**Background**

Plumbers and heating fitters bend soft copper pipe on site, often on a ladder or against a wall, with one hand busy holding the pipe. We need a hand-held ratchet tube bender that is worked by squeezing with one hand. It is a mid-priced trade tool: cost matters, but it has to last for years. We expect to sell 4,000 a year.

**Goals**

- Bend EN 1057 soft copper tube, 22 × 1 mm, to a true 90 degrees after spring-back, anywhere along a long pipe.
- Centreline bend radius no more than 85 mm.
- No kinks, and no more than 10% out of round.
- Hand force no more than 350 N at the middle finger at the hardest point of the bend.
- No more than 40 squeezes for a 90 degree bend.
- Hold the bend while the hand relaxes between squeezes.
- Let go of a fully loaded bend with no more than 120 N from one hand.
- An 18 mm set will follow. Changing size must need no tools, and as much as possible should be shared.

**Constraints**

- Mass no more than 1.5 kg, ready for 22 mm tube.
- Fits a case tray of 360 × 280 × 150 mm as it rests, ready for use.
- The hand opens no more than 95 mm, measured at the middle finger.
- Used on damp, dusty building sites. The fitter must be able to grease the working parts without taking the tool apart.
- Processes, materials and suppliers are open.

## Design

**What a 22 mm tube asks for**

The plastic section modulus of 22 × 1 tube is (22³ − 20³)/6 = 441 mm³. With copper flowing at about 200 MPa, the bend needs 88 N m. That moment sizes everything else.

**Pushing the tube between two shoes**

A pair of long handles around a fixed former could supply 88 N m, but at 350 N each handle must be 250 mm long, and it takes two hands. A screw spindle pushes hard enough, yet one hand holds the tool while the other turns. I choose a crossbow layout: a former on a rack pushes the tube between two swivelling shoes, and one hand pumps the rack.

The groove floor has a radius of 65.5 mm, so the tube's centreline runs at 76.5 mm. With the shoes 208 mm apart, each is 52 mm from the point where the tube leaves the former at 90 degrees. Each then pushes with 88/0.052 = 1.7 kN, and the rack with 2 × 1.7 × cos 45° = 2.4 kN. Friction at the shoes brings this near 3 kN, my design load. At 180 mm apart the arm shrinks to 33 mm and the thrust passes 3.8 kN before friction. At 240 mm the thrust falls, but the rack needs 16 mm more travel and the tool grows longer.

The rack travels 100 mm. Fully back, it leaves about 25 mm between former and shoes, so a long pipe can be laid in from above. The last tooth that holds gives about 104 degrees, which leaves room for spring-back.

**One tooth per squeeze**

From first contact to 90 degrees the former moves 65 mm. A 2.5 mm pitch needs 26 squeezes; 1.5 mm would need 44, too many. The lever swings 25 degrees, and the pawl's tip, 9.05 mm above the pivot, sweeps 3.9 mm. The surplus over one pitch takes up play and lets the detent drop in. A 5 mm pitch with the same surplus needs an arm of about 15 mm, and 3,000 × 15/107 = 420 N at the fingers. With the chosen arm of 8 to 9 mm it is 3,000 × 8.5/107 = 240 N before friction.

The rack is 12 mm square C45 with hardened teeth 1.4 mm deep. Their driving faces are raked 10 degrees. The load acts above the detent's pivot and so holds the detent in; the rake roughly halves that moment, which eases the release.

**Keeping the thrust out of the lever's thin hub**

The drive pawl slides in a bore in the lever. If it leaned only on that bore, the thin top of the aluminium hub would carry the thrust. Instead a slot in the pawl bears on the hardened 6 mm lever pin. I estimate up to 900 MPa of bending in the pin. A hardened dowel doesn't yield at that, but the load returns with every squeeze, so the pin's fatigue life is still to be worked out. The slot also holds the pawl captive, and it lies 0.5 mm off centre, so the pawl fits only one way round.

**Holding, and letting go on purpose**

A second pawl, the detent, holds the rack while the hand relaxes. A separate release button would need a second hand or a long reach. I use the lever itself: pushed outward past its rest, it swings the drive pawl clear, and then a dowel behind its hub tips the detent out. At the 22 degree stop the detent clears the teeth by about 0.5 mm. Two stacked rest springs, preloaded with 34 N against ledges in the body, tell the hand where rest ends. The rack then slides home by hand.

**Carrying 3 kN through a light frame**

The crossbar lies in a recess in the nose, and the recess's front wall takes the thrust. The thrust acts about 19 mm above that wall and tips the bar over the front edge of its seat, 10.5 mm from the wing screw: 3,000 × 19/10.5 gives about 5.4 kN in the M8 screw, or 150 MPa in its thread. Hand tightening can't preload it that far, so the screw feels the load come and go; its strength class must be fixed to suit before release.

The bar is 23.5 × 6 mm. At its tapped hole, forward bending gives 1,500 N × 91.5 mm/530 mm³ = 260 MPa. The shoes' outward pull, 1,500 N acting 18.5 mm above the bar's middle, adds up to 300 MPa. Structural steel at 355 MPa would stay bent, so I use 42CrMo4 plate sold tempered to about 30 HRC, which yields above 700 MPa against the 560 that the two add up to.

The body, in die-cast A380, is frame, guide and handle in one. In steel the same shape would weigh almost three times as much. The rack's tail stays inside the handle even when home.

**Making 4,000 a year**

- Body, former and shoes are die cast. This asks for draft, even walls and cores that pull straight. The body's underside is open, and windows in its top let the die form the saddles under the rack, so it needs no slides. The rack guide is broached through the open handle.
- The lever is drop forged in 7075 and aged to T6. Its solid grip and ball would draw pores in a die casting, and its hub is stressed above what cast alloy yields at. At a bush seat it reaches an estimated 225 MPa; 6061-T6 yields at 240 and would leave only 15 MPa in hand. The hub fills the body's hollow and can't grow, but 7075-T6 yields above 400 MPa. The lever's paint dries without an oven, whose heat would soften this alloy.
- The grease holes in lever and shoes are drilled.
- The crossbar is laser cut, and the leaf and rest springs are laser cut from hard strip and bent once. Shoe pins are cold headed and ground. Rack, pawl and detent are cut from bar and hardened.
- The pawl's spring and the lever's return spring are wound from spring wire.
- Dowels, the spring pin that stops the rack, PTFE-lined bushes, clips, screws, the anchor pin and the ball plunger that holds the former are bought.

**Changing to 18 mm**

Each shoe has a 22 mm groove on one side and an 18 mm groove on the other, so half a turn changes it. The former pulls off the rack's square tip against the sprung ball. Only a new former is needed.

**Order of assembly**

1. Fit the anchor pin, then slide in the rack, its stop pin already pressed into the tail, from the handle's end and screw in the ball plunger.
2. Fit the detent and its pin, then leaf and rest springs under one screw.
3. Load the lever with bushes, trip dowel, spring and pawl. Hook the dowel over the rest springs and press in the lever pin.
4. Hook on the return spring and fit the former.
5. Press the shoe pins through shoes and crossbar, add the clips, and clamp the bar to the nose.

**Check against the brief**

- 90 degrees after spring-back, anywhere along the pipe: met for reach, about 104 degrees available. There is no angle scale, so the fitter checks the angle with a square. Near the end one tooth adds about 4 degrees, so a true 90 means stopping partway through a squeeze. How closely that lands is to be tested; if too coarsely, the tool needs an angle mark.
- Centreline radius: met, 76.5 mm against 85.
- Kinks and roundness: to be tested. The former's groove is 22.3 mm wide and 15.5 mm deep.
- Hand force: to be tested. I estimate 270 to 300 N greased, and up to 345 N at the start of a stroke when poorly greased.
- Squeezes: met within the 40 allowed, 26 from first contact to 90 degrees and one or two more for spring-back; about 38 if the lever is pumped all the way from home.
- Holding between squeezes: met by the detent after a full squeeze, missed when the lever slips from the hand late in one, the first weak spot below.
- Release force: to be tested, estimated at 55 to 100 N at the lever's end without the catch that is still to come.
- 18 mm set without tools: met for the shoes and the former's mount; the 18 mm former itself is still to be designed.
- Mass: met as drawn, 1.29 kg of 1.5; to be weighed again with the catch and the thicker body.
- Tray: met, 318 × 244 × 130 mm in 360 × 280 × 150.
- Hand opening: met for squeezing, 83 mm at the middle finger. It widens to about 99 mm at the little finger. With the lever pushed right out to release, the middle finger's place is about 112 mm away. That is 17 mm too far, and a shorter swing would raise the release force, so I ask the buyer: must the 95 mm also hold where the hand only pushes?
- Greasing: met for reach, with the tool in one piece. The rack and detent are greased through the open underside. The pawl's bore and the shoes would get only what creeps in, so a 3 mm hole in the foot of the lever's hub, clear of the bush seats, leads into the bore below the pawl, and one in each shoe's end leads to its pin. How well the grease spreads from there is to be tested. Corrosion and grit: to be tested on powder-coated, painted and blackened parts, and at the lever's pressed bushes and trip dowel, where 7075-T6 under lasting tension can crack in the damp.
- Lasting for years: missed at the body, as told below, and not shown elsewhere. I ask the buyer how many bends that means; fatigue of body, lever, lever pin, wing screw and the crossbar's tapped hole, and wear of teeth and pawls, must then be checked against that number.
- Cost: not costed; needs working out at 4,000 a year before release.

Weak spots in the tool as drawn:

- A lever that slips from the hand late in a loaded stroke flies open with up to an estimated 4 J. The rest springs can't absorb that, so it may trip the detent, and the rack runs back until the tube is slack. A catch must stop the lever at rest, with its trigger on the lever's back, so that the same push that lets go also frees it; its strength and its fit in the tool are still to be worked out.
- The body reaches an estimated 140 MPa beside the crossbar against a yield of 160, so a squeeze one seventh harder would leave it bent. For a tool that has to last for years, that is a miss. The body needs thicker metal there, still to be worked out for the hardest squeeze a hand can give, and 210 g of the mass limit is free for the body and the catch. Body and lever both need load tests at that squeeze.
- At the end of a squeeze the tooth face pushes the pawl down its bore at 13 degrees. Friction at tooth, pin and tail holds it while the coefficient stays above about 0.07, so the grease must be chosen with that in mind, tried in loaded strokes and named on the tool.

I have yet to put the catch and the thicker body into the model below. Both hold up the tool's release. The model also still lacks the marking that names the grease, which waits for the trial strokes.

design.py (build123d, millimetres) builds the pieces and their assembly, and ends with product, the parts list, where each made piece names the folder of its shop programs. Its other words: bodies: what moves as one, the first standing still; joins: how the copies of a body hold; joints: a tree, each at 0 in the pose drawn; after: joints that move first; holds_by: the pair that keeps a setting, or hand, or load; stops: copies that meet at the end of a range; followers: pushed along until they touch; springs: their two ends; order: each copy with the way it comes from, and how far; show: about six seconds of the product at work; stands: false if it is held, hung or bolted down; pushed: stays until it is moved on; bends: pressed aside as the other moves; yearly: how many are made in a year; spec: the ratings, loads, sizes and flows of such a product; turn: leaves its place by turning.

FILE: design.py
"""Hand ratchet tube bender. Heights count from the rack's axis, lengths from the middle of the crossbar."""
from functools import cache
from math import asin, atan2, cos, degrees, hypot, radians, sin, tan

from build123d import *


AXIS_Z = 113.2  # rack axis above the floor
TUBE, SMALL_TUBE, GROOVE_PLAY = 22, 18, 0.3  # EN 1057 copper tube

# Rack
RACK, RACK_LENGTH, GUIDE, TAIL_BEVEL = 12, 214, 12.15, 30
PITCH, TOOTH_DEPTH, TOOTH_RAKE, TOOTH_SLOPE, TEETH = 2.5, 1.4, 10, 40, 48  # the raked face eases the release
FIRST_TOOTH, DETENT_TOOTH = 44.9, 14  # from the rack's tip; the tooth that the detent holds
CROSS_PIN_D, STOP_PIN_AT, STOP_PIN_LENGTH = 4, (207.5, -1.5), 16  # an ISO 8752 spring pin keeps the rack in the tool
ADVANCE = 75  # bends the tube a little past 90 degrees
CATCH_AT, CATCH_D, CATCH_LENGTH, CATCH_BALL, CATCH_PROUD = 10, 4, 9, 2.5, 0.8  # M4 ball plunger

# Crossbar, shoes and their pins
SPAN = 208
BAR_LENGTH, BAR_WIDTH, BAR_THICK, BAR_END_R, BAR_CORNER_R, BAR_TOP = 244, 23.5, 6, 18, 2, -15.5
SHOE_LENGTH, SHOE_WIDTH, SHOE_TOP, SHOE_BORE, SHOE_DRAFT = 30, 25, 12.5, 10.2, 1.5
SHOE_GROOVES = [(TUBE, -7.2), (SMALL_TUBE, 8.2)]  # tube, floor of its groove; both shoes alike
DISH_D, DISH_DEPTH = 21, 0.6
SHOE_CELLS_APART, SHOE_CELL = 20, (5, 10, 18)  # cored from below
GREASE_HOLE, SHOE_GREASE_Z = 3, 7.5  # drilled through the lever's foot, and above the cells in each shoe's end
JOURNAL_D, JOURNAL_HOLE, JOURNAL_LENGTH = 10.03, 10, 34  # the full journal is pressed through the crossbar
HEAD_D, HEAD_FLATS, HEAD_HIGH = 12, 11.3, 4.5
CLIP_GROOVE, CLIP_D, CLIP_THICK, PIN_TAIL = 9, 18.5, 1.1, 3.5  # DIN 6799 clips keep the pins in from below
WING_D, WING_PITCH, WING_LENGTH, WING_SEAT, WING_HOLE = 8, 1.25, 20, -35.5, 9  # DIN 316 M8, its head

# Former
GROOVE_FLOOR_R, GROOVE_FLARE = 65.5, 5
FORMER_R, FORMER_DEPTH, FORMER_THICK, FORMER_Y = 81, 52, 26.6, 74
FORMER_CROWN, FORMER_DRAFT, FORMER_TIP_R, FORMER_WALL = 14.5, 0.8, 1.5, 4
RIDGES_APART, RIDGE_WIDTH, RIDGE_HIGH, MARK_D, MARK_DEPTH = 26, 1, 0.4, 18, 0.6
SOCKET, SOCKET_DEPTH, SOCKET_DRAFT, SOCKET_RELIEF = 12.05, 18, 0.55, 1  # cast to size; the rack bears on its floor
MIDDLE_CELL, FORMER_CELLS = (9.6, 11.6), [(9.2, 29), (32.5, 51)]  # cored from the back

# Body; a row is place, half width at the rack's axis, top
BACK = 11.3
BODY_ROWS = [(-28, 24.6, BACK), (-8, 24.6, BACK), (12, 24.3, BACK), (32, 23.1, BACK), (52, 21.1, BACK), (72, 18.9, BACK),
             (92, 16.9, BACK), (112, 15.4, BACK), (132, 14.2, BACK), (152, 13.3, BACK), (172, 12.7, BACK), (189, 12.5, 11.4),
             (205, 12.4, 12.8), (221, 12.2, 15), (237, 12.1, 15.3), (253, 12, 13), (267, 11.9, 10.8), (278, 11.8, 12.8),
             (287, 11.7, 14.5), (296, 11.6, 12.5)]
UNDERSIDE = [(-32, -38.5), (10, -39.5), (57, -40), (100, -40), (122, -37.5), (143, -31), (165, -22), (187, -13.5),
             (213, -8.4), (235, -6.8), (255, -6.6), (274, -7), (284, -6.5), (290, -4), (295, 1)]
BODY_FOOT, OUTER_DRAFT, INNER_DRAFT = -46, 1, 1.5
SHOULDER_R, END_R, STEP_R, EDGE_R = 6, 5.5, 1.5, 1
NOSE_Y, NOSE_R, NOSE_TOP, HOUSING_Y, CHEEK_TOP, END_Y = -26, 55, -16.5, 90.5, 5, 292.5
BRIDGE_FRONT, BRIDGE_REAR, HANDLE_Y = 108.5, 157, 178
GRIP_CENTRE, GRIP_RADII, GRIP_SINK = (230.5, 17), (42, 16.8), 0.8
RIBS, RIB_Y, RIB_PITCH, RIB_WIDTH = 4, 229, 16.5, 3.5
HANDLE_WALL, RIB_DRAFT, CORNER_R = 3.2, 3, 0.7
FRONT_RELIEF, REAR_RELIEF, REAR_RELIEF_R = 0.5, 1.1, 3.5  # round the crossbar's lower edges; the nose bends most at the rear one
STOP_Y, STOP_Z, STOP_SLOPE = 174.9, -19.9, 13  # a sloping pad stops the squeeze
SADDLE_END = 176.9  # meets the rack's stop pin
ROOM = [(7, -20.5), (18.6, -17), (18, 13), (16.2, 50), (10.2, 109), (10.2, 140),
        (7.8, 170), (6, 181)]  # plan of the hollow: half width, place
ROOF = [(-30, -23), (-14.5, -26.5), (19, -20.5), (92.5, -23), (96.5, 1), (112, GUIDE / 2), (153.5, 1), (158.5, -10.5),
        (173.2, -21), (SADDLE_END, 1), (182, 14), (288, 7),
        (END_Y + 6, BODY_FOOT + 1)]  # its height from each place on; the handle's end is open for broach and rack

# Ratchet
PIN_D, PIN_HOLE, PIN_MOUTH, PIN_SUNK = 6, 5.98, 7, 0.5  # ISO 8734 hardened dowels, m6, pressed in
LEVER_PIN, LEVER_PIN_LENGTH = (116, -14), 30
DETENT_PIN, DETENT_PIN_LENGTH = (150.5, -11), 26
LEAN, SQUEEZE, TRIP, RELEASE = 22, 25, 5, 22  # lean of the pawl's bore at rest; the lever's swing shut, to the detent and open
BORE_Y, BORE_D, BORE_DRILL, BORE_REAMED, BORE_FLOOR = -0.5, 12, 11.8, -18, -21  # ahead of the pin, so the pawl fits one way only
BUSH_BORE, BUSH_D, BUSH_LENGTH = 6.05, 8, 4  # ISO 3547 bushes, sized after pressing
PAWL_D, PAWL_TAIL, PAWL_TRAVEL, PAWL_SLOT, PAWL_SLOPE = 11.8, -13, 1.6, 6.1, 45  # its slot bears on the lever pin and spares the hub
MESH, TIP_LAND = 1.05, 0.4  # both tips stop short of the tooth's slope
PAWL_SHOULDER, PAWL_ROOT_R, SEAT_D, SEAT_Z = (-3, 6.8), 1, 7, -6.5
DETENT_WIDTH, DETENT_EYE_R, DETENT_HOLE, DETENT_CORNER_R = 12, 4.7, 6.1, 2.5
FORK_GAP, FORK = 6.5, [(-26.6, -9.8), (-15.5, -11.5), (-10, -4.7)]  # end, sole and root of the detent's two lugs, from its pin
LEAF_SEAT, LEAF_SCREW_Y, LEAF_HOLE, LEAF_TAIL, LEAF_FLAT, LEAF_BEND_R = -18, 167.5, 4.5, 5, 4.5, 15
LEAF_THICK, LEAF_REACH, LEAF_WIDTH = 0.5, 28, 5.5
RESTS, REST_THICK, REST_REACH, REST_WIDTHS, REST_GAP, REST_FINGERS = 2, 0.8, 43.5, (15.6, 19.6), 13, 18
REST_VEE, REST_VEE_R, REST_BLEND_R = 24, 2, 40  # the gap runs out toward the screw, so that the leaf bends evenly
SCREW_D, SCREW_LENGTH, SCREW_DEPTH = 4, 8, 7.5  # ISO 7380 M4
ANCHOR_D, ANCHOR_LENGTH, NECK_AT, NECK_D, NECK_WIDTH = 4, 16, 2.5, 2.8, 1.4  # DIN 1469
ANCHOR_Y, ANCHOR_BOSS, ANCHOR_HOLE, ANCHOR_DEPTH = 55, -28.5, 4, 8
PAWL_SPRING_D, PAWL_SPRING_WIRE, RETURN_SPRING_D, RETURN_SPRING_WIRE = 6.3, 0.6, 8, 0.7

# Lever, about its pin with the bore upright: place, half width, underside, top
LEVER_ROWS = [(4, 8.6, -25.5, -11.5), (22, 8.2, -25.5, -12), (39, 7.8, -25, -12), (56, 7.7, -22.5, -9.5), (72, 7.5, -20, -6.5),
              (90, 7.5, -19.5, -5.5), (108, 7.5, -20.5, -7.5), (127, 7.3, -23, -11), (143, 7, -26, -15.5),
              (152, 6.3, -30, -20.5), (159, 4.5, -34, -27.5)]
HUB_FRONT, HUB_REAR, HUB_TOP, HUB_FOOT, HUB_BEVEL, HUB_WIDTH = -9.5, 7.2, 7.1, -26, 6, 20
LEVER_DRAFT, LEVER_EDGE_R = 3, 2.5
BALL_AT, BALL_R = (152.4, -33.3), 11.2
SCALLOPS, SCALLOP_R = [(79.5, -16.4), (93.5, -16.5), (107, -17.2), (120, -18.7), (133.5, -20.9)], 10  # their deepest points
SCOOP = (50.5, -12.3)  # in the lever's back, under the leaf screw
TRIP_AT, TRIP_R, TRIP_WIDTH, TRIP_HOLE, TRIP_PIN_LENGTH = (9.8, 3), 4, 5, 3.98, 20  # carries the ISO 8734 dowel that trips the detent
EYE_AT, EYE_R, EYE_WIDTH, EYE_HOLE = (-12, -28), 3.5, 5.5, 2.5  # takes the return spring

RACK_Y = FORMER_Y - SOCKET_DEPTH
FORMER_CENTRE = FORMER_Y + FORMER_R - FORMER_DEPTH
BAR_SEAT = BAR_TOP - BAR_THICK
LEVER_PLACE, LEVER_TRIPS, LEVER_OPEN = (Location((0, *LEVER_PIN), (-LEAN - swing, 0, 0)) for swing in (0, TRIP, RELEASE))
BORE_PLACE = LEVER_PLACE * Pos(0, BORE_Y)
PAWL_TIP, DETENT_TIP = (MESH - RACK / 2 - z for _, z in (LEVER_PIN, DETENT_PIN))
RESTING, TRIPPING = ((place * Pos(0, *TRIP_AT)).position - (0, 0, CROSS_PIN_D / 2) for place in (LEVER_PLACE, LEVER_TRIPS))
LEAF_PLACE = Vector(0, LEAF_SCREW_Y, LEAF_SEAT)
LEAF_TIP = Vector(0, LEAF_SCREW_Y - LEAF_REACH, DETENT_PIN[1] - DETENT_EYE_R)
REST_PLACES = [LEAF_PLACE - (0, 0, LEAF_THICK + n * REST_THICK) for n in range(RESTS)]
LEAF_BEND, REST_BEND = (degrees(atan2(tip.Z - root.Z, root.Y - LEAF_FLAT - tip.Y)) for root, tip in ((LEAF_PLACE, LEAF_TIP), (REST_PLACES[0], RESTING)))
BOSSES = [(0, WING_SEAT, 19), (ANCHOR_Y, ANCHOR_BOSS, 9)]  # place, face, diameter
PADS = [(0, LEAF_SCREW_Y + 1.5, LEAF_SEAT, 8, 11, 8), (0, STOP_Y, STOP_Z - 0.5, 6.5, 2.6, 10.5),  # x, y, face, width, length, height
        (0, 100, -11, 10, 10, 5.4),  # lengthens the front saddle under the rack
        (0, 0, WING_SEAT + 1.5, 48, 4.5, 10), *((side * 5.5, 8, WING_SEAT + 1.5, 4, 40, 16) for side in (-1, 1)),  # ribs that brace the wing screw's boss
        *((side * 10, 132.5, RESTING.Z - 0.25, 6.4, 4, 24) for side in (-1, 1)),  # ledges that hold the rest springs' preload
        *((side * 10, DETENT_PIN[0], -16.5, 6.4, 10, 23) for side in (-1, 1))]  # cheeks that centre the detent
PAWL_SPRING_LENGTH = SEAT_Z - BORE_FLOOR
ANCHOR_END = ANCHOR_BOSS + ANCHOR_DEPTH - ANCHOR_LENGTH
NECK = Vector(0, ANCHOR_Y, ANCHOR_END + NECK_AT)
EYE = (LEVER_PLACE * Pos(0, *EYE_AT)).position
PULL = (EYE - NECK).normalized()
HOOKS = NECK - PULL * (NECK_D / 2 + RETURN_SPRING_WIRE), EYE + PULL * (EYE_HOLE - RETURN_SPRING_WIRE) / 2
RETURN_SPRING_LENGTH = (HOOKS[1] - HOOKS[0]).length
SLOT_PLAY = (PAWL_SLOT - PIN_D) / 2


def slope(angle):
    return tan(radians(angle))


def both_sides(half):
    """An outline from its right half."""
    return [*half, *((-x, y) for x, y in reversed(half) if x)]


@cache
def body_shell(inset, lean=OUTER_DRAFT):
    """The body's flanks and rounded back, from nose to handle."""
    with BuildPart() as shell:
        for y, half, top in BODY_ROWS:
            with BuildSketch(Plane.XZ.offset(-y)) as section:
                Polygon(both_sides([(half - inset - z * slope(lean), z) for z in (BODY_FOOT, top - inset)]), align=None)
                fillet(section.vertices().group_by(Axis.Y)[-1], SHOULDER_R - inset)
        loft()
    return shell.part


@cache
def body_outside():
    with BuildPart() as ends:
        with BuildSketch(Plane.XY.offset(BODY_FOOT + 1)), Locations((0, (NOSE_Y + END_Y) / 2)):
            SlotOverall(END_Y - NOSE_Y, 2 * NOSE_R, rotation=90)
        extrude(amount=70, taper=OUTER_DRAFT)
    with BuildPart() as panels:  # five sunk panels between the grip's four ribs
        with BuildSketch(Plane.YZ):
            with Locations(GRIP_CENTRE):
                Ellipse(*GRIP_RADII)
            with Locations((RIB_Y, 9)), GridLocations(RIB_PITCH, 0, RIBS, 1):
                Trapezoid(RIB_WIDTH, 20, 88, mode=Mode.SUBTRACT)
        extrude(amount=20, both=True)
        add(body_shell(GRIP_SINK), mode=Mode.SUBTRACT)
    with BuildPart() as body:
        add(body_shell(0))
        add(ends.part, mode=Mode.INTERSECT)
        fillet([e for e in body.edges() if not NOSE_Y + 10 < e.center().Y < END_Y - 10 and e.center().Z > BODY_FOOT + 2], END_R)
        with BuildSketch(Plane.YZ) as steps:  # low nose, cheeks and the window behind the bridge
            Polygon((-40, NOSE_TOP), (HOUSING_Y - 0.7, NOSE_TOP), (HOUSING_Y, CHEEK_TOP), (BRIDGE_FRONT, CHEEK_TOP),
                    (BRIDGE_FRONT + 2, 20), (-40, 20), align=None)
            Polygon((BRIDGE_REAR, CHEEK_TOP), (HANDLE_Y, CHEEK_TOP), (HANDLE_Y + 2, 20), (BRIDGE_REAR - 2, 20), align=None)
            fillet(steps.vertices(), STEP_R)
        extrude(amount=30, both=True, mode=Mode.SUBTRACT)
        fillet(body.edges(Select.NEW), EDGE_R)
        with BuildSketch(Plane.YZ) as recess:  # its front wall takes the crossbar's thrust; round reliefs clear the bar's edges
            wall, front, rear = BAR_WIDTH / 2 + 0.1, BAR_SEAT - FRONT_RELIEF, BAR_SEAT - REAR_RELIEF
            back = wall + REAR_RELIEF
            Polygon((-wall - 0.1, BAR_TOP), (-wall, front), (1.2 - wall, front), (1.3 - wall, BAR_SEAT),
                    (wall - 7, BAR_SEAT), (wall - 4, rear), (back, rear), (back + 0.3, BAR_TOP), align=None)
            for z, r in (front, FRONT_RELIEF), (rear, REAR_RELIEF_R):
                fillet([v for v in recess.vertices() if abs(v.Y - z) < 0.01], r)
        extrude(amount=30, both=True, mode=Mode.SUBTRACT)
        add(panels.part, mode=Mode.SUBTRACT)
    return body.part


def below_body(reach=80):
    with BuildPart() as below:
        with BuildSketch(Plane.YZ):
            with BuildLine():
                (y0, z0), (y1, z1) = UNDERSIDE[0], UNDERSIDE[-1]
                Spline(UNDERSIDE)
                Polyline((y1, z1), (y1 + reach, z1), (y1 + reach, -2 * reach), (y0 - reach, -2 * reach), (y0 - reach, z0), (y0, z0))
            make_face()
        extrude(amount=reach, both=True)
    return below.part


@cache
def body_hollow():
    """The open underside with its bosses and ribs"""
    with BuildPart() as under_roof:
        with BuildSketch(Plane.YZ) as roof:
            corners = []
            for (_, before), (y, after) in zip([(0, BODY_FOOT + 1), *ROOF], ROOF):
                lean = abs(after - before) / 2 * slope(RIB_DRAFT)
                corners += [(y - lean, before), (y + lean, after)]
            Polygon(corners[::-1], align=None)
            fillet(roof.vertices(), EDGE_R)
        extrude(amount=30, both=True)
    with BuildPart() as hollow:
        with BuildSketch():
            Polygon(both_sides(ROOM), align=None)
        extrude(amount=-BODY_FOOT, both=True)
        draft(hollow.faces().filter_by(Axis.Z, reverse=True), Plane.XY, INNER_DRAFT)
        fillet([e for e in hollow.edges() if abs(e.center().Z) < 1], 3)
        add(under_roof.part, mode=Mode.INTERSECT)
        fillet(hollow.edges(Select.NEW).filter_by(lambda e: e.center().Z > BODY_FOOT + 2), CORNER_R)
        add(split(body_shell(HANDLE_WALL, RIB_DRAFT), Plane.XZ.offset(3 - HANDLE_Y), Keep.BOTTOM, Mode.PRIVATE) & under_roof.part)
        add(below_body())
        for y, z, d in BOSSES:
            with BuildSketch(Plane.XY.offset(z)), Locations((0, y)):
                Circle(d / 2)
            extrude(amount=10.5, taper=-RIB_DRAFT, mode=Mode.SUBTRACT)
            fillet(hollow.edges(Select.NEW), EDGE_R)
        for x, y, z, width, length, height in PADS:
            with BuildSketch(Plane.XY.offset(z)), Locations((x, y)):
                RectangleRounded(width, length, EDGE_R)
            extrude(amount=height, taper=-(INNER_DRAFT if x else RIB_DRAFT), mode=Mode.SUBTRACT)
            if y < BRIDGE_REAR:
                fillet(hollow.edges(Select.NEW), CORNER_R)
        with Locations(Location((0, STOP_Y, STOP_Z), (STOP_SLOPE, 0, 0))):
            Box(10, 4, 2, align=(Align.CENTER, Align.CENTER, Align.MAX))
        with Locations(LEVER_OPEN * Pos(0, HUB_FRONT, HUB_FOOT)):  # the opened lever's hub stops flat on this slope
            Box(HUB_WIDTH + 2, 3, 10, align=(Align.CENTER, Align.MIN, Align.MIN))
        with Locations((0, 0, WING_SEAT)):
            Cone(WING_HOLE / 2 + 0.6, WING_HOLE / 2, BAR_SEAT - WING_SEAT, align=(Align.CENTER, Align.CENTER, Align.MIN))
    return hollow.part


def make_body():
    with BuildPart() as body:
        add(body_outside())
        add(body_hollow(), mode=Mode.SUBTRACT)
        with BuildSketch(Plane.XZ.offset(5 - HOUSING_Y)):  # rack guide
            Rectangle(GUIDE, GUIDE)
        extrude(amount=HOUSING_Y - HANDLE_Y - 10, mode=Mode.SUBTRACT)
        with BuildSketch(Plane.YZ), Locations(LEVER_PIN, DETENT_PIN):
            Circle(PIN_HOLE / 2)
        extrude(amount=20, both=True, mode=Mode.SUBTRACT)
        for place, length in (LEVER_PIN, LEVER_PIN_LENGTH), (DETENT_PIN, DETENT_PIN_LENGTH):
            with Locations(Location((length / 2 + PIN_SUNK, *place), (0, 90, 0))):
                CounterSinkHole(PIN_HOLE / 2, PIN_MOUTH / 2, 2, 90)
        for y, z, d, depth in (ANCHOR_Y, ANCHOR_BOSS, ANCHOR_HOLE, ANCHOR_DEPTH + 0.5), (LEAF_SCREW_Y, LEAF_SEAT, SCREW_D, SCREW_DEPTH):
            with BuildSketch(Plane.XY.offset(z)), Locations((0, y)):
                Circle(d / 2)
            extrude(amount=depth, mode=Mode.SUBTRACT)
    return body.part


@cache
def lever_blank():
    with BuildPart() as lever:
        for y, half, low, top in LEVER_ROWS:
            with BuildSketch(Plane.XZ.offset(-y)) as section:
                lean = half * slope(LEVER_DRAFT)
                Polygon(both_sides([(0, low), (half, low + lean), (half, top - lean), (0, top)]), align=None)
                fillet([v for v in section.vertices() if abs(v.X) > 1], LEVER_EDGE_R)
        loft()
        for y, z in *((y, z - SCALLOP_R) for y, z in SCALLOPS), (SCOOP[0], SCOOP[1] + SCALLOP_R):
            axis = Axis((0, y, z), (1, 0, 0))
            with BuildSketch(Plane(axis.position)):
                with BuildLine():
                    waist = ThreePointArc((10, SCALLOP_R + 1.2), (0, SCALLOP_R), (-10, SCALLOP_R + 1.2))
                    Polyline(waist @ 1, (-10, 0), (10, 0), waist @ 0)
                make_face()
            revolve(axis=axis, mode=Mode.SUBTRACT)
        with Locations((0, *BALL_AT)):
            Sphere(BALL_R, rotation=(0, 90, 0))
        with BuildSketch(Plane.YZ) as hub:
            Polygon((HUB_FRONT, HUB_FOOT), (HUB_REAR, HUB_FOOT), (HUB_REAR, HUB_TOP), (HUB_FRONT + HUB_BEVEL, HUB_TOP),
                    (HUB_FRONT, HUB_TOP - HUB_BEVEL), align=None)
            fillet(hub.vertices(), 2)
        extrude(amount=HUB_WIDTH / 2, both=True, taper=LEVER_DRAFT)
        for (y, z), r, width, stem in (TRIP_AT, TRIP_R, TRIP_WIDTH, (-2.5, -1)), (EYE_AT, EYE_R, EYE_WIDTH, (3, 1.2)):
            with BuildSketch(Plane.YZ):
                SlotCenterPoint((y + stem[0], z + stem[1]), (y, z), 2 * r)
            extrude(amount=width / 2, both=True, taper=LEVER_DRAFT)
    return lever.part


def make_lever():
    with BuildPart() as lever:
        add(lever_blank())
        for d, floor in (BORE_DRILL, BORE_FLOOR), (BORE_D, BORE_REAMED), (GREASE_HOLE, HUB_FOOT - 1):
            with BuildSketch(Plane.XY.offset(floor)), Locations((0, BORE_Y)):
                Circle(d / 2)
            extrude(amount=40, mode=Mode.SUBTRACT)
        with BuildSketch(Plane.YZ):
            for place, d in ((0, 0), BUSH_D), (TRIP_AT, TRIP_HOLE), (EYE_AT, EYE_HOLE):
                with Locations(place):
                    Circle(d / 2)
        extrude(amount=HUB_WIDTH, both=True, mode=Mode.SUBTRACT)
    return lever.part


def make_rack():
    half, rake = RACK / 2, TOOTH_DEPTH * slope(TOOTH_RAKE)
    with BuildPart() as rack:
        with BuildSketch(Plane.YZ):
            Polygon((0, half), (0, -half), *((RACK_LENGTH + z * slope(TAIL_BEVEL), z) for z in (-half, half)), align=None)
            with Locations([(FIRST_TOOTH + i * PITCH, -half) for i in range(TEETH)]):
                Polygon((0, 0), (rake + TOOTH_DEPTH / slope(TOOTH_SLOPE), 0), (rake, TOOTH_DEPTH), align=None, mode=Mode.SUBTRACT)
            with Locations(STOP_PIN_AT):
                Circle(CROSS_PIN_D / 2, mode=Mode.SUBTRACT)
        extrude(amount=half, both=True)
        with Locations((0, CATCH_AT)):
            Hole(CATCH_D / 2)
    return rack.part


def make_drive_pawl():
    face, (edge, shoulder) = -BORE_Y - TIP_LAND / 2, PAWL_SHOULDER
    with BuildPart() as pawl:
        with BuildSketch(Plane.YZ) as side:  # back slope, land, driving face, shoulder and its bevel
            Polygon((-PAWL_D, PAWL_TAIL), (PAWL_D, PAWL_TAIL), (PAWL_D, PAWL_TIP - (PAWL_D - face - TIP_LAND) * slope(PAWL_SLOPE)),
                    (face + TIP_LAND, PAWL_TIP), (face, PAWL_TIP), (face, shoulder), PAWL_SHOULDER,
                    (-PAWL_D, shoulder - (PAWL_D + edge) * slope(PAWL_SLOPE)), align=None)
            fillet(side.vertices().sort_by_distance((face, shoulder, 0))[0], PAWL_ROOT_R)
            SlotCenterPoint((-BORE_Y, PAWL_TRAVEL / 2), (-BORE_Y, SLOT_PLAY), PAWL_SLOT, mode=Mode.SUBTRACT)
        extrude(amount=PAWL_D, both=True)
        Cylinder(PAWL_D / 2, 40, mode=Mode.INTERSECT)
        with BuildSketch(Plane.XY.offset(PAWL_TAIL)):
            Circle(SEAT_D / 2)
        extrude(amount=SEAT_Z - PAWL_TAIL, mode=Mode.SUBTRACT)
    return pawl.part


def detent_outline():
    eye, lug = DETENT_EYE_R, TRIPPING.Z - DETENT_PIN[1]
    tip = RACK_Y + FIRST_TOOTH + DETENT_TOOTH * PITCH + MESH * slope(TOOTH_RAKE) - DETENT_PIN[0]
    heel, throat = (tip + TIP_LAND + (DETENT_TIP - eye) / slope(PAWL_SLOPE), eye), (tip - (DETENT_TIP - lug) * slope(TOOTH_RAKE), lug)
    with BuildSketch() as outline:
        Polygon((0, -eye), (0, eye), heel, (tip + TIP_LAND, DETENT_TIP), (tip, DETENT_TIP), throat, (FORK[0][0], lug), *FORK, align=None)
        Circle(eye)
        fillet([outline.vertices().sort_by_distance((*p, 0))[0] for p in (heel, throat, FORK[-1])], DETENT_CORNER_R)
    return outline.sketch


def make_detent():
    with BuildPart() as detent:
        with BuildSketch():
            add(detent_outline())
            Circle(DETENT_HOLE / 2, mode=Mode.SUBTRACT)
        extrude(amount=DETENT_WIDTH / 2, both=True)
        with Locations((0, -DETENT_EYE_R)):
            Box(60, 10, FORK_GAP, align=(Align.CENTER, Align.MAX, Align.CENTER), mode=Mode.SUBTRACT)
    return detent.part


def leaf_outline():
    with BuildSketch() as outline:
        Polygon(both_sides([(LEAF_WIDTH / 2, -LEAF_REACH), (LEAF_WIDTH / 2, 8 - LEAF_REACH), (LEAF_TAIL, 0), (LEAF_TAIL, LEAF_TAIL)]), align=None)
    return outline.sketch


def rest_outline():
    """Two tapered fingers that pass the detent on each side."""
    root, tip = (width / 2 for width in REST_WIDTHS)
    fork = REST_FINGERS - REST_REACH
    with BuildSketch() as outline:
        Polygon(both_sides([(0, fork + REST_VEE), (REST_GAP / 2, fork), (REST_GAP / 2, -REST_REACH), (tip, -REST_REACH), (tip, fork + 3),
                            (root, 0), (LEAF_TAIL, LEAF_TAIL)]), align=None)
        fillet([v for v in outline.vertices() if abs(v.X) < 1], REST_VEE_R)
        fillet([v for v in outline.vertices() if abs(v.Y - fork) < 0.01], REST_BLEND_R)
    return outline.sketch


def bent_leaf(outline, thick, angle):
    with BuildPart() as leaf:
        with BuildSketch(Plane.YZ):
            with BuildLine():
                FilletPolyline((2 * LEAF_TAIL, -thick / 2), (-LEAF_FLAT, -thick / 2), (-LEAF_FLAT - 50, 50 * slope(angle) - thick / 2),
                               radius=LEAF_BEND_R + thick / 2)
            trace(line_width=thick)
        extrude(amount=REST_WIDTHS[1], both=True)
        extrude(outline, amount=10, both=True, mode=Mode.INTERSECT)
        Hole(LEAF_HOLE / 2)
    return leaf.part


def make_leaf_spring():
    return bent_leaf(leaf_outline(), LEAF_THICK, LEAF_BEND)


def make_rest_spring():
    return bent_leaf(rest_outline(), REST_THICK, REST_BEND)


@cache
def former_outside():
    """Its origin is the mouth of the socket."""
    centre, half, groove = FORMER_R - FORMER_DEPTH, FORMER_THICK / 2, (TUBE + GROOVE_PLAY) / 2
    crowned = [(y, half - abs(y + FORMER_CROWN) * slope(FORMER_DRAFT)) for y in (0, -FORMER_CROWN, -FORMER_DEPTH - 1)]
    with BuildPart() as former:
        for x, rise, reach in (0, 0, FORMER_R), *((side * RIDGES_APART / 2, RIDGE_HIGH, RIDGE_WIDTH / 2) for side in (-1, 1)):
            with BuildSketch(Plane.YZ.offset(x)):
                Polygon([(y, z + rise) for y, z in crowned] + [(y, -z) for y, z in reversed(crowned)], align=None)
            extrude(amount=reach, both=True)
        with BuildSketch(Plane.XZ.offset(-centre)):
            Rectangle(FORMER_R, 2 * FORMER_THICK, align=(Align.MIN, Align.CENTER))
            with BuildLine():
                arc = CenterArc((GROOVE_FLOOR_R + groove, 0), groove, 90 + GROOVE_FLARE, 180 - 2 * GROOVE_FLARE)
                Polyline(arc @ 1, arc @ 1 + (arc % 1) * 8, arc @ 0 - (arc % 0) * 8, arc @ 0)
            make_face(mode=Mode.SUBTRACT)
        revolve(axis=Axis((0, centre, 0), (0, 0, 1)), mode=Mode.INTERSECT)
        fillet(former.edges().filter_by(Axis.Z).group_by(lambda e: round(abs(e.center().X)))[-1], FORMER_TIP_R)
    return former.part


def former_mark(length=2):
    """The round field for the size mark."""
    with BuildPart() as mark:
        with BuildSketch(Plane.XY.offset(FORMER_THICK / 2 - MARK_DEPTH)), Locations((0, -FORMER_CROWN)):
            Circle(MARK_D / 2)
        extrude(amount=length, taper=-10)
    return mark.part


def former_cells():
    with BuildPart() as cells:
        with BuildSketch(Plane.XZ):
            for inner, outer in FORMER_CELLS:
                with GridLocations(inner + outer, 0, 2, 1):
                    RectangleRounded(outer - inner, FORMER_THICK - 2 * FORMER_WALL + 1, 3)
        extrude(amount=FORMER_DEPTH - 12, taper=2)
        with Locations((0, FORMER_R - FORMER_DEPTH)):
            Torus(GROOVE_FLOOR_R + TUBE / 2, TUBE / 2 + FORMER_WALL, mode=Mode.SUBTRACT)
            Cylinder(GROOVE_FLOOR_R + TUBE / 2, FORMER_THICK, mode=Mode.INTERSECT)
        fillet([e for e in cells.faces().filter_by(GeomType.TORUS).edges() if e.center().Y < -0.1], 1)
        with BuildSketch(Plane.XZ):
            RectangleRounded(*MIDDLE_CELL, 1.5)
        extrude(amount=FORMER_DEPTH - FORMER_R + GROOVE_FLOOR_R - FORMER_WALL - 1, taper=1.6)
        fillet(cells.edges(Select.LAST).group_by(Axis.Y)[0], 0.8)
        for depth in SOCKET_DEPTH, 0:  # the socket, with reliefs for the rack's edges
            size = SOCKET + 2 * (SOCKET_DEPTH - depth) * slope(SOCKET_DRAFT)
            with BuildSketch(Plane.XZ.offset(depth)):
                Rectangle(size, size)
                with GridLocations(size, SOCKET - 2 * SOCKET_RELIEF, 2, 2):
                    Circle(SOCKET_RELIEF + (size - SOCKET) / 2)
        loft(ruled=True)
        with BuildSketch(Plane.XZ):  # the ball's lead-in
            RectangleRounded(SOCKET + 2 * CATCH_PROUD, SOCKET + 2 * CATCH_PROUD, 1.5)
        extrude(amount=2, taper=30)
    return cells.part


def make_former():
    with BuildPart() as former:
        add(former_outside())
        add([former_mark(), former_cells()], mode=Mode.SUBTRACT)
        with BuildSketch(), Locations((0, CATCH_AT - SOCKET_DEPTH)):
            Circle(CATCH_BALL / 2)
        extrude(amount=-FORMER_THICK, mode=Mode.SUBTRACT)
    return former.part


def crossbar_outline():
    with BuildSketch() as outline:
        SlotOverall(BAR_LENGTH, 2 * BAR_END_R)
        Rectangle(BAR_LENGTH + 2, BAR_WIDTH, mode=Mode.INTERSECT)
        fillet([v for v in outline.vertices() if abs(v.Y) > 1], BAR_CORNER_R)
    return outline.sketch


def make_crossbar():
    with BuildPart() as bar:
        extrude(crossbar_outline(), BAR_THICK)
        Hole(WING_D / 2)
        with GridLocations(SPAN, 0, 2, 1):
            Hole(JOURNAL_HOLE / 2)
    return bar.part


def shoe_block():
    with BuildPart() as shoe:
        with BuildSketch(Plane.XZ), Locations((0, (SHOE_TOP + BAR_TOP) / 2)):
            RectangleRounded(SHOE_LENGTH, SHOE_TOP - BAR_TOP, 1.8)
        extrude(amount=SHOE_WIDTH / 2, both=True, taper=SHOE_DRAFT)
        with BuildSketch(Plane.YZ):
            for tube, floor in SHOE_GROOVES:
                with Locations((floor, 0)):
                    Circle((tube + GROOVE_PLAY) / 2, align=(Align.MIN if floor > 0 else Align.MAX, Align.CENTER))
        extrude(amount=SHOE_LENGTH, both=True, mode=Mode.SUBTRACT)
    return shoe.part


def shoe_dish(length=2):
    with BuildPart() as dish:
        with BuildSketch(Plane.XY.offset(SHOE_TOP - DISH_DEPTH)):
            Circle(DISH_D / 2)
        extrude(amount=length, taper=-10)
    return dish.part


def shoe_cells():
    with BuildPart() as cells:
        with BuildSketch(Plane.XY.offset(BAR_TOP)), GridLocations(SHOE_CELLS_APART, 0, 2, 1):
            RectangleRounded(*SHOE_CELL[:2], 2)
        extrude(amount=SHOE_CELL[2], taper=2.2)
    return cells.part


def make_shoe():
    with BuildPart() as shoe:
        add(shoe_block())
        add([shoe_dish(), shoe_cells()], mode=Mode.SUBTRACT)
        Hole(SHOE_BORE / 2)
        with BuildSketch(Plane.YZ), Locations((0, SHOE_GREASE_Z)):  # grease hole to the pin
            Circle(GREASE_HOLE / 2)
        extrude(amount=SHOE_LENGTH, mode=Mode.SUBTRACT)
    return shoe.part


def shoe_pin_profile(d=JOURNAL_D):
    """Radius and height from tip to head; the crossbar's underside is at 0."""
    journal, head, top = d / 2, HEAD_D / 2, JOURNAL_LENGTH + HEAD_HIGH
    return [(0, -PIN_TAIL), (journal - 0.4, -PIN_TAIL), (journal, 1 - PIN_TAIL), (journal, JOURNAL_LENGTH),
            (head, JOURNAL_LENGTH), (head, top - 0.5), (head - 0.5, top), (0, top)]


def make_shoe_pin():
    with BuildPart() as pin:
        with BuildSketch(Plane.XZ):
            Polygon(shoe_pin_profile(), align=None)
            with Locations((CLIP_GROOVE / 2, 0)):
                Rectangle(2, CLIP_THICK + 0.05, align=(Align.MIN, Align.MAX), mode=Mode.SUBTRACT)
        revolve()
        with BuildSketch():
            RegularPolygon(HEAD_FLATS / 2, 6, major_radius=False)
        extrude(amount=JOURNAL_LENGTH + HEAD_HIGH, both=True, mode=Mode.INTERSECT)
    return pin.part


def tube(outer, wall, length):
    with BuildPart() as part:
        with BuildSketch():
            Circle(outer / 2)
            Circle(outer / 2 - wall, mode=Mode.SUBTRACT)
        extrude(amount=length)
    return part.part


def make_bush():
    return tube(BUSH_D, (BUSH_D - BUSH_BORE) / 2, BUSH_LENGTH)


def make_stop_pin():
    return tube(CROSS_PIN_D, 0.8, STOP_PIN_LENGTH)


def make_pawl_spring():
    return tube(PAWL_SPRING_D, PAWL_SPRING_WIRE, PAWL_SPRING_LENGTH)


def make_return_spring():
    hook, reach = (RETURN_SPRING_D - RETURN_SPRING_WIRE) / 2, RETURN_SPRING_D / 2 + 1
    with BuildPart() as spring:
        with Locations((0, 0, reach)):
            add(tube(RETURN_SPRING_D, RETURN_SPRING_WIRE, RETURN_SPRING_LENGTH - 2 * reach))
        with Locations((0, 0, RETURN_SPRING_D / 2), (0, 0, RETURN_SPRING_LENGTH - RETURN_SPRING_D / 2)):
            Torus(hook, RETURN_SPRING_WIRE / 2, rotation=(90, 0, 0))
    return spring.part


def make_dowel(d, length):
    with BuildPart() as dowel:
        Cylinder(d / 2, length, align=(Align.CENTER, Align.CENTER, Align.MIN))
        chamfer(dowel.edges().filter_by(GeomType.CIRCLE), d / 10)
    return dowel.part


def make_anchor_pin():
    with BuildPart() as pin:
        Cylinder(ANCHOR_D / 2, ANCHOR_LENGTH, align=(Align.CENTER, Align.CENTER, Align.MIN))
        with Locations((0, 0, NECK_AT)):
            Cylinder(ANCHOR_D, NECK_WIDTH, mode=Mode.SUBTRACT)
            Cylinder(NECK_D / 2, NECK_WIDTH)
    return pin.part


def make_leaf_screw():
    with BuildPart() as screw:
        with BuildSketch(Plane.XZ):
            with BuildLine():
                side = Polyline((1.55, 2.2), (0, 2.2), (0, -SCREW_LENGTH), (SCREW_D / 2, -SCREW_LENGTH), (SCREW_D / 2, 0), (3.8, 0), (3.8, 0.3))
                RadiusArc(side @ 1, side @ 0, -5)
            make_face()
        revolve()
        with BuildSketch(Plane.XY.offset(0.9)):
            RegularPolygon(1.25, 6, major_radius=False)
        extrude(amount=2, mode=Mode.SUBTRACT)
    return screw.part


def make_shoe_clip():
    with BuildPart() as clip:
        add(tube(CLIP_D, (CLIP_D - CLIP_GROOVE) / 2, CLIP_THICK))
        Box(CLIP_D, 0.82 * CLIP_GROOVE, CLIP_THICK, align=(Align.MIN, Align.CENTER, Align.MIN), mode=Mode.SUBTRACT)
    return clip.part


def make_wing_screw():
    with BuildPart() as screw:
        with BuildSketch(Plane.XZ):
            Polygon((0, -WING_LENGTH), (WING_D / 2 - 1, -WING_LENGTH), (WING_D / 2, 1 - WING_LENGTH), (WING_D / 2, 0),
                    (8, 0), (6.25, 10), (0, 10), align=None)
        revolve()
        with BuildSketch(Plane.XZ) as wings:
            Polygon(both_sides([(6, 1), (21.6, 13.3), (13.3, 23.2), (4, 9)]), align=None)
            fillet([v for v in wings.vertices() if v.Y > 10], 5)
        extrude(amount=1.6, both=True)
    return screw.part


def make_ball_catch():
    with BuildPart() as catch:
        Cylinder(CATCH_D / 2, CATCH_LENGTH, align=(Align.CENTER, Align.CENTER, Align.MIN))
        with Locations((0, 0, CATCH_BALL / 2 - CATCH_PROUD)):
            Sphere(CATCH_BALL / 2)
        with Locations((0, 0, CATCH_LENGTH)):
            Box(2 * CATCH_D, 0.6, 2, mode=Mode.SUBTRACT)
    return catch.part


TOOL = Pos(0, 0, AXIS_Z)
ACROSS = Plane.YZ.location

if __name__ == "__main__":
    shoe, shoe_pin, clip, rest, bush = make_shoe(), make_shoe_pin(), make_shoe_clip(), make_rest_spring(), make_bush()
    assembly = Compound(children=[
        TOOL * make_body(),  # Body-1
        TOOL * LEVER_PLACE * make_lever(),  # Lever-1
        *[TOOL * Pos(x, *LEVER_PIN) * ACROSS * bush for x in (-HUB_WIDTH / 2, HUB_WIDTH / 2 - BUSH_LENGTH)],  # Bush
        TOOL * LEVER_PLACE * Pos(-TRIP_PIN_LENGTH / 2, *TRIP_AT) * ACROSS * make_dowel(CROSS_PIN_D, TRIP_PIN_LENGTH),  # Trip pin-1
        TOOL * BORE_PLACE * make_drive_pawl(),  # Drive pawl-1
        TOOL * BORE_PLACE * Pos(0, 0, BORE_FLOOR) * make_pawl_spring(),  # Pawl spring-1
        TOOL * Pos(-LEVER_PIN_LENGTH / 2, *LEVER_PIN) * ACROSS * make_dowel(PIN_D, LEVER_PIN_LENGTH),  # Lever pin-1
        TOOL * Pos(0, *DETENT_PIN) * ACROSS * make_detent(),  # Detent-1
        TOOL * Pos(-DETENT_PIN_LENGTH / 2, *DETENT_PIN) * ACROSS * make_dowel(PIN_D, DETENT_PIN_LENGTH),  # Detent pin-1
        TOOL * Pos(LEAF_PLACE) * make_leaf_spring(),  # Leaf spring-1
        *[TOOL * Pos(place) * rest for place in REST_PLACES],  # Rest spring
        TOOL * Location(REST_PLACES[-1] - (0, 0, REST_THICK), (180, 0, 0)) * make_leaf_screw(),  # Leaf screw-1
        TOOL * Pos(0, ANCHOR_Y, ANCHOR_END) * make_anchor_pin(),  # Anchor pin-1
        TOOL * Plane(HOOKS[0], x_dir=(1, 0, 0), z_dir=PULL).location * make_return_spring(),  # Return spring-1
        TOOL * Pos(0, RACK_Y) * make_rack(),  # Rack-1
        TOOL * Pos(0, RACK_Y) * Pos(-STOP_PIN_LENGTH / 2, *STOP_PIN_AT) * ACROSS * make_stop_pin(),  # Stop pin-1
        TOOL * Pos(0, RACK_Y + CATCH_AT, -RACK / 2) * make_ball_catch(),  # Ball catch-1
        TOOL * Pos(0, FORMER_Y) * make_former(),  # Former-1
        TOOL * Pos(0, 0, BAR_SEAT) * make_crossbar(),  # Crossbar-1
        TOOL * Location((-SPAN / 2, 0, 0), (0, 0, 180)) * shoe,  # Shoe-1
        TOOL * Pos(SPAN / 2, 0) * shoe,  # Shoe-2
        *[TOOL * Pos(side * SPAN / 2, 0, BAR_SEAT) * shoe_pin for side in (-1, 1)],  # Shoe pin
        *[TOOL * Pos(side * SPAN / 2, 0, BAR_SEAT - CLIP_THICK) * clip for side in (-1, 1)],  # Shoe clip
        TOOL * Location((0, 0, WING_SEAT), (180, 0, -45)) * make_wing_screw(),  # Wing screw-1
    ])


def at(place):
    return list((TOOL * Pos(place)).position)


def made(name, material, finish, **more):
    return {name: {"folder": name.lower().replace(" ", "_"), "material": material, "finish": finish, **more}}


def thread(male, d, pitch, start, end):
    return {"male": male, "d": d, "pitch": pitch, "from": start, "to": end}


def stroke(advance):
    """One squeeze drives the rack a tooth on while the shoes follow the tube; then the pawl slips back over the next tooth."""
    centre = FORMER_CENTRE - advance
    swivel = max(0, degrees(asin((GROOVE_FLOOR_R + TUBE - SHOE_GROOVES[0][1]) / hypot(SPAN / 2, centre)) - atan2(centre, SPAN / 2)))
    return [{"move": {"lever": SQUEEZE, "left shoe": -swivel, "right shoe": 180 + swivel}, "seconds": 0.1},
            {"move": {"lever": 16, "pawl": -MESH - 0.1}, "seconds": 0.03}, {"move": {"lever": 5}, "seconds": 0.03},
            {"move": {"lever": 0, "pawl": 0}, "seconds": 0.03}]


BORE_WAY = Vector(0, sin(radians(LEAN)), cos(radians(LEAN)))
THRUST = 3000
OVERTRAVEL = 0.7  # a squeeze drives the rack so far past a pitch, to take up the play and let the detent in
HOME, OUT = FORMER_Y - HOUSING_Y + 0.6, RACK_Y + STOP_PIN_AT[0] - CROSS_PIN_D / 2 - SADDLE_END - 0.45
UP, DOWN, LEFT, RIGHT, FRONT, REAR = [0, 0, 1], [0, 0, -1], [-1, 0, 0], [1, 0, 0], [0, -1, 0], [0, 1, 0]

product = {
    "name": "Hand ratchet tube bender",
    "yearly": 4000,
    "stands": False,
    "pieces": {
        **made("Body", "aluminium A380", "#0a3fb4 paint"),
        **made("Lever", "aluminium 7075-T6", "black paint"),
        **made("Former", "aluminium A380", "aluminium"),
        **made("Shoe", "aluminium A380", "aluminium"),
        **made("Rack", "steel C45", "blackened steel"),
        **made("Crossbar", "alloy steel 42CrMo4", "blackened steel"),
        **made("Shoe pin", "bolt steel 23MnB4", "blackened steel"),
        **made("Drive pawl", "alloy steel 42CrMo4", "blackened steel"),
        **made("Detent", "alloy steel 42CrMo4", "blackened steel"),
        **made("Leaf spring", "spring steel", "blackened steel", flexible=True),
        **made("Rest spring", "spring steel", "blackened steel", flexible=True),
        **made("Pawl spring", "spring steel", "blackened steel"),
        **made("Return spring", "spring steel", "blackened steel"),
        "Lever pin": {"bought": f"hardened dowel pin ISO 8734 {PIN_D} x {LEVER_PIN_LENGTH}", "material": "steel", "finish": "blackened steel", "grams": 6.6},
        "Detent pin": {"bought": f"hardened dowel pin ISO 8734 {PIN_D} x {DETENT_PIN_LENGTH}", "material": "steel", "finish": "blackened steel", "grams": 5.7},
        "Trip pin": {"bought": f"hardened dowel pin ISO 8734 {CROSS_PIN_D} x {TRIP_PIN_LENGTH}", "material": "steel", "finish": "blackened steel", "grams": 2},
        "Stop pin": {"bought": f"spring pin ISO 8752 {CROSS_PIN_D} x {STOP_PIN_LENGTH}", "material": "spring steel", "finish": "blackened steel", "grams": 1},
        "Bush": {"bought": f"wrapped steel bush with PTFE lining ISO 3547 {PIN_D} x {BUSH_D} x {BUSH_LENGTH}", "material": "steel", "finish": "zinc steel", "grams": 0.6},
        "Leaf screw": {"bought": f"ISO7380 M{SCREW_D}x{SCREW_LENGTH}"},  # bought with a locking patch on its thread
        "Shoe clip": {"bought": f"DIN6799 {CLIP_GROOVE}", "finish": "blackened steel"},
        "Anchor pin": {"bought": f"grooved pin with neck DIN 1469 C {ANCHOR_D} x {ANCHOR_LENGTH}", "material": "steel", "finish": "zinc steel", "grams": 1.5},
        "Ball catch": {"bought": f"spring ball plunger M{CATCH_D} x {CATCH_LENGTH} with thread lock", "material": "steel", "finish": "blackened steel",
                       "grams": 0.6, "threads": [thread(True, CATCH_D, 0.7, [0, 0, CATCH_LENGTH], [0, 0, 0])]},
        "Wing screw": {"bought": f"wing screw DIN 316 M{WING_D} x {WING_LENGTH}", "material": "steel", "finish": "blackened steel", "grams": 24,
                       "threads": [thread(True, WING_D, WING_PITCH, [0, 0, 0], [0, 0, -WING_LENGTH])]},
    },
    "bodies": {"frame": ["Body-1"], "lever": ["Lever-1", "Bush-1", "Bush-2", "Trip pin-1"], "pawl": ["Drive pawl-1"], "detent": ["Detent-1"],
               "rack": ["Rack-1", "Stop pin-1", "Ball catch-1", "Former-1"], "left shoe": ["Shoe-1"], "right shoe": ["Shoe-2"]},
    "joins": [*([pin, "Body-1", "press"] for pin in ("Lever pin-1", "Detent pin-1", "Anchor pin-1")),
              *([part, "Lever-1", "press"] for part in ("Bush-1", "Bush-2", "Trip pin-1")),
              ["Shoe pin-1", "Crossbar-1", "press"], ["Shoe pin-2", "Crossbar-1", "press"], ["Stop pin-1", "Rack-1", "press"],
              ["Former-1", "Ball catch-1", "snap"]],  # the sprung ball gives way, and the former pulls off by hand
    "joints": [  # the wing screw also turns out by hand to free the crossbar
        {"name": "lever", "type": "hinge", "on": "frame", "moves": "lever", "at": at((0, *LEVER_PIN)), "axis": RIGHT, "range": [-RELEASE, SQUEEZE]},
        {"name": "pawl", "type": "slide", "on": "lever", "moves": "pawl", "at": at(BORE_PLACE.position), "axis": BORE_WAY, "range": [-PAWL_TRAVEL, 0]},
        {"name": "detent", "type": "hinge", "on": "frame", "moves": "detent", "at": at((0, *DETENT_PIN)), "axis": RIGHT, "range": [0, 7]},
        {"name": "rack", "type": "slide", "on": "frame", "moves": "rack", "at": at((0, BRIDGE_FRONT, 0)), "axis": FRONT, "range": [HOME, OUT],
         "after": {"lever": -RELEASE}, "holds_by": ["Detent-1", "Rack-1"]},
        {"name": "left shoe", "type": "hinge", "on": "frame", "moves": "left shoe", "at": at((-SPAN / 2, 0, 0)), "axis": UP},
        {"name": "right shoe", "type": "hinge", "on": "frame", "moves": "right shoe", "at": at((SPAN / 2, 0, 0)), "axis": UP},
    ],
    "stops": [{"joint": "lever", "at": SQUEEZE, "between": ["Lever-1", "Body-1"]},
              {"joint": "lever", "at": -RELEASE, "between": ["Lever-1", "Body-1"]},
              {"joint": "rack", "at": HOME, "between": ["Former-1", "Body-1"]},
              {"joint": "rack", "at": OUT, "between": ["Stop pin-1", "Body-1"]}],
    "followers": [{"joint": "rack", "between": ["Rack-1", "Drive pawl-1"], "pushed": True},
                  {"joint": "pawl", "between": ["Drive pawl-1", "Rack-1"], "toward": 1},
                  {"joint": "detent", "between": ["Detent-1", "Rack-1", "Trip pin-1"], "toward": -1}],
    "bends": [["Leaf spring-1", "Detent-1"], ["Rest spring-1", "Trip pin-1"], ["Rest spring-2", "Trip pin-1"]],  # the stacked rest springs bend as one
    "springs": [{"copy": "Leaf spring-1", "from": ["frame", at(LEAF_PLACE)], "to": ["detent", at(LEAF_TIP)]},
                {"copy": "Return spring-1", "from": ["frame", at(HOOKS[0])], "to": ["lever", at(HOOKS[1])]},
                {"copy": "Pawl spring-1", "from": ["lever", at(BORE_PLACE.position + BORE_WAY * BORE_FLOOR)],
                 "to": ["pawl", at(BORE_PLACE.position + BORE_WAY * SEAT_Z)]}],
    "order": [
        {"put": ["Body-1"]},
        {"put": ["Anchor pin-1"], "from": DOWN, "travel": 30},
        {"group": "rack", "steps": [{"put": ["Rack-1"]}, {"put": ["Stop pin-1"], "from": RIGHT, "travel": 20}]},
        {"put": ["@rack"], "from": REAR, "travel": 250},
        {"put": ["Ball catch-1"], "from": UP, "travel": 15},
        {"put": ["Detent-1"], "from": DOWN, "travel": 45},
        {"put": ["Detent pin-1"], "from": RIGHT, "travel": 35},
        {"put": ["Leaf spring-1"], "from": DOWN, "travel": 30},
        {"put": ["Rest spring-1"], "from": DOWN, "travel": 30},
        {"put": ["Rest spring-2"], "from": DOWN, "travel": 30},
        {"put": ["Leaf screw-1"], "from": DOWN, "travel": 30},
        {"group": "lever", "steps": [{"put": ["Lever-1"]}, {"put": ["Bush-1"], "from": LEFT, "travel": 10},
                                     {"put": ["Bush-2", "Trip pin-1"], "from": RIGHT, "travel": 25},
                                     {"put": ["Pawl spring-1"], "from": BORE_WAY, "travel": 40}, {"put": ["Drive pawl-1"], "from": BORE_WAY, "travel": 35}]},
        {"put": ["@lever"], "turn": {"at": at((LEVER_PLACE * Pos(0, *TRIP_AT)).position), "axis": RIGHT, "angle": 20}, "path": [[0, -5, 0], [0, 0, -50]]},
        {"put": ["Lever pin-1"], "from": RIGHT, "travel": 40},
        {"put": ["Return spring-1"], "from": DOWN, "travel": 30},
        {"put": ["Former-1"], "from": FRONT, "travel": 30},
        {"group": "crossbar", "steps": [{"put": ["Crossbar-1"]}, {"put": ["Shoe-1", "Shoe-2"], "from": UP, "travel": 20},
                                        {"put": ["Shoe pin-1", "Shoe pin-2"], "from": UP, "travel": 40},
                                        {"put": ["Shoe clip-1", "Shoe clip-2"], "from": LEFT, "travel": 15}]},
        {"put": ["@crossbar"], "from": UP, "travel": 45},
        {"put": ["Wing screw-1"], "from": DOWN, "travel": 35},
    ],
    "spec": {"size": [244, 318, 130], "grams": 1290, "work": [{"drive": "lever", "by": "hand", "out": "rack", "travel": PITCH + OVERTRAVEL, "newtons": THRUST}],
             "mates": [[copy, "groove for EN 1057 tube 22"] for copy in ("Former-1", "Shoe-1", "Shoe-2")],
             "loads": [{"on": "Former-1", "newtons": THRUST, "way": REAR, "at": at((0, FORMER_CENTRE - GROOVE_FLOOR_R, 0))},
                       *({"on": f"Shoe-{n}", "newtons": round(THRUST / 2 / cos(radians(45))), "way": [side, -1, 0], "at": at((side * SPAN / 2, 0, 0))}
                         for n, side in ((1, -1), (2, 1))),
                       {"joint": "lever", "newtons": 320}]},
    "show": [{"move": {"right shoe": 180}, "seconds": 0.6},
             *(step for n in range(round(ADVANCE / PITCH)) for step in stroke((n + 1) * PITCH)),
             {"move": {"lever": -RELEASE}, "seconds": 0.4},
             {"move": {"rack": 0, "left shoe": 0, "right shoe": 180}, "seconds": 0.7},  # pushed back by hand
             {"move": {"lever": 0}, "seconds": 0.3}],
}
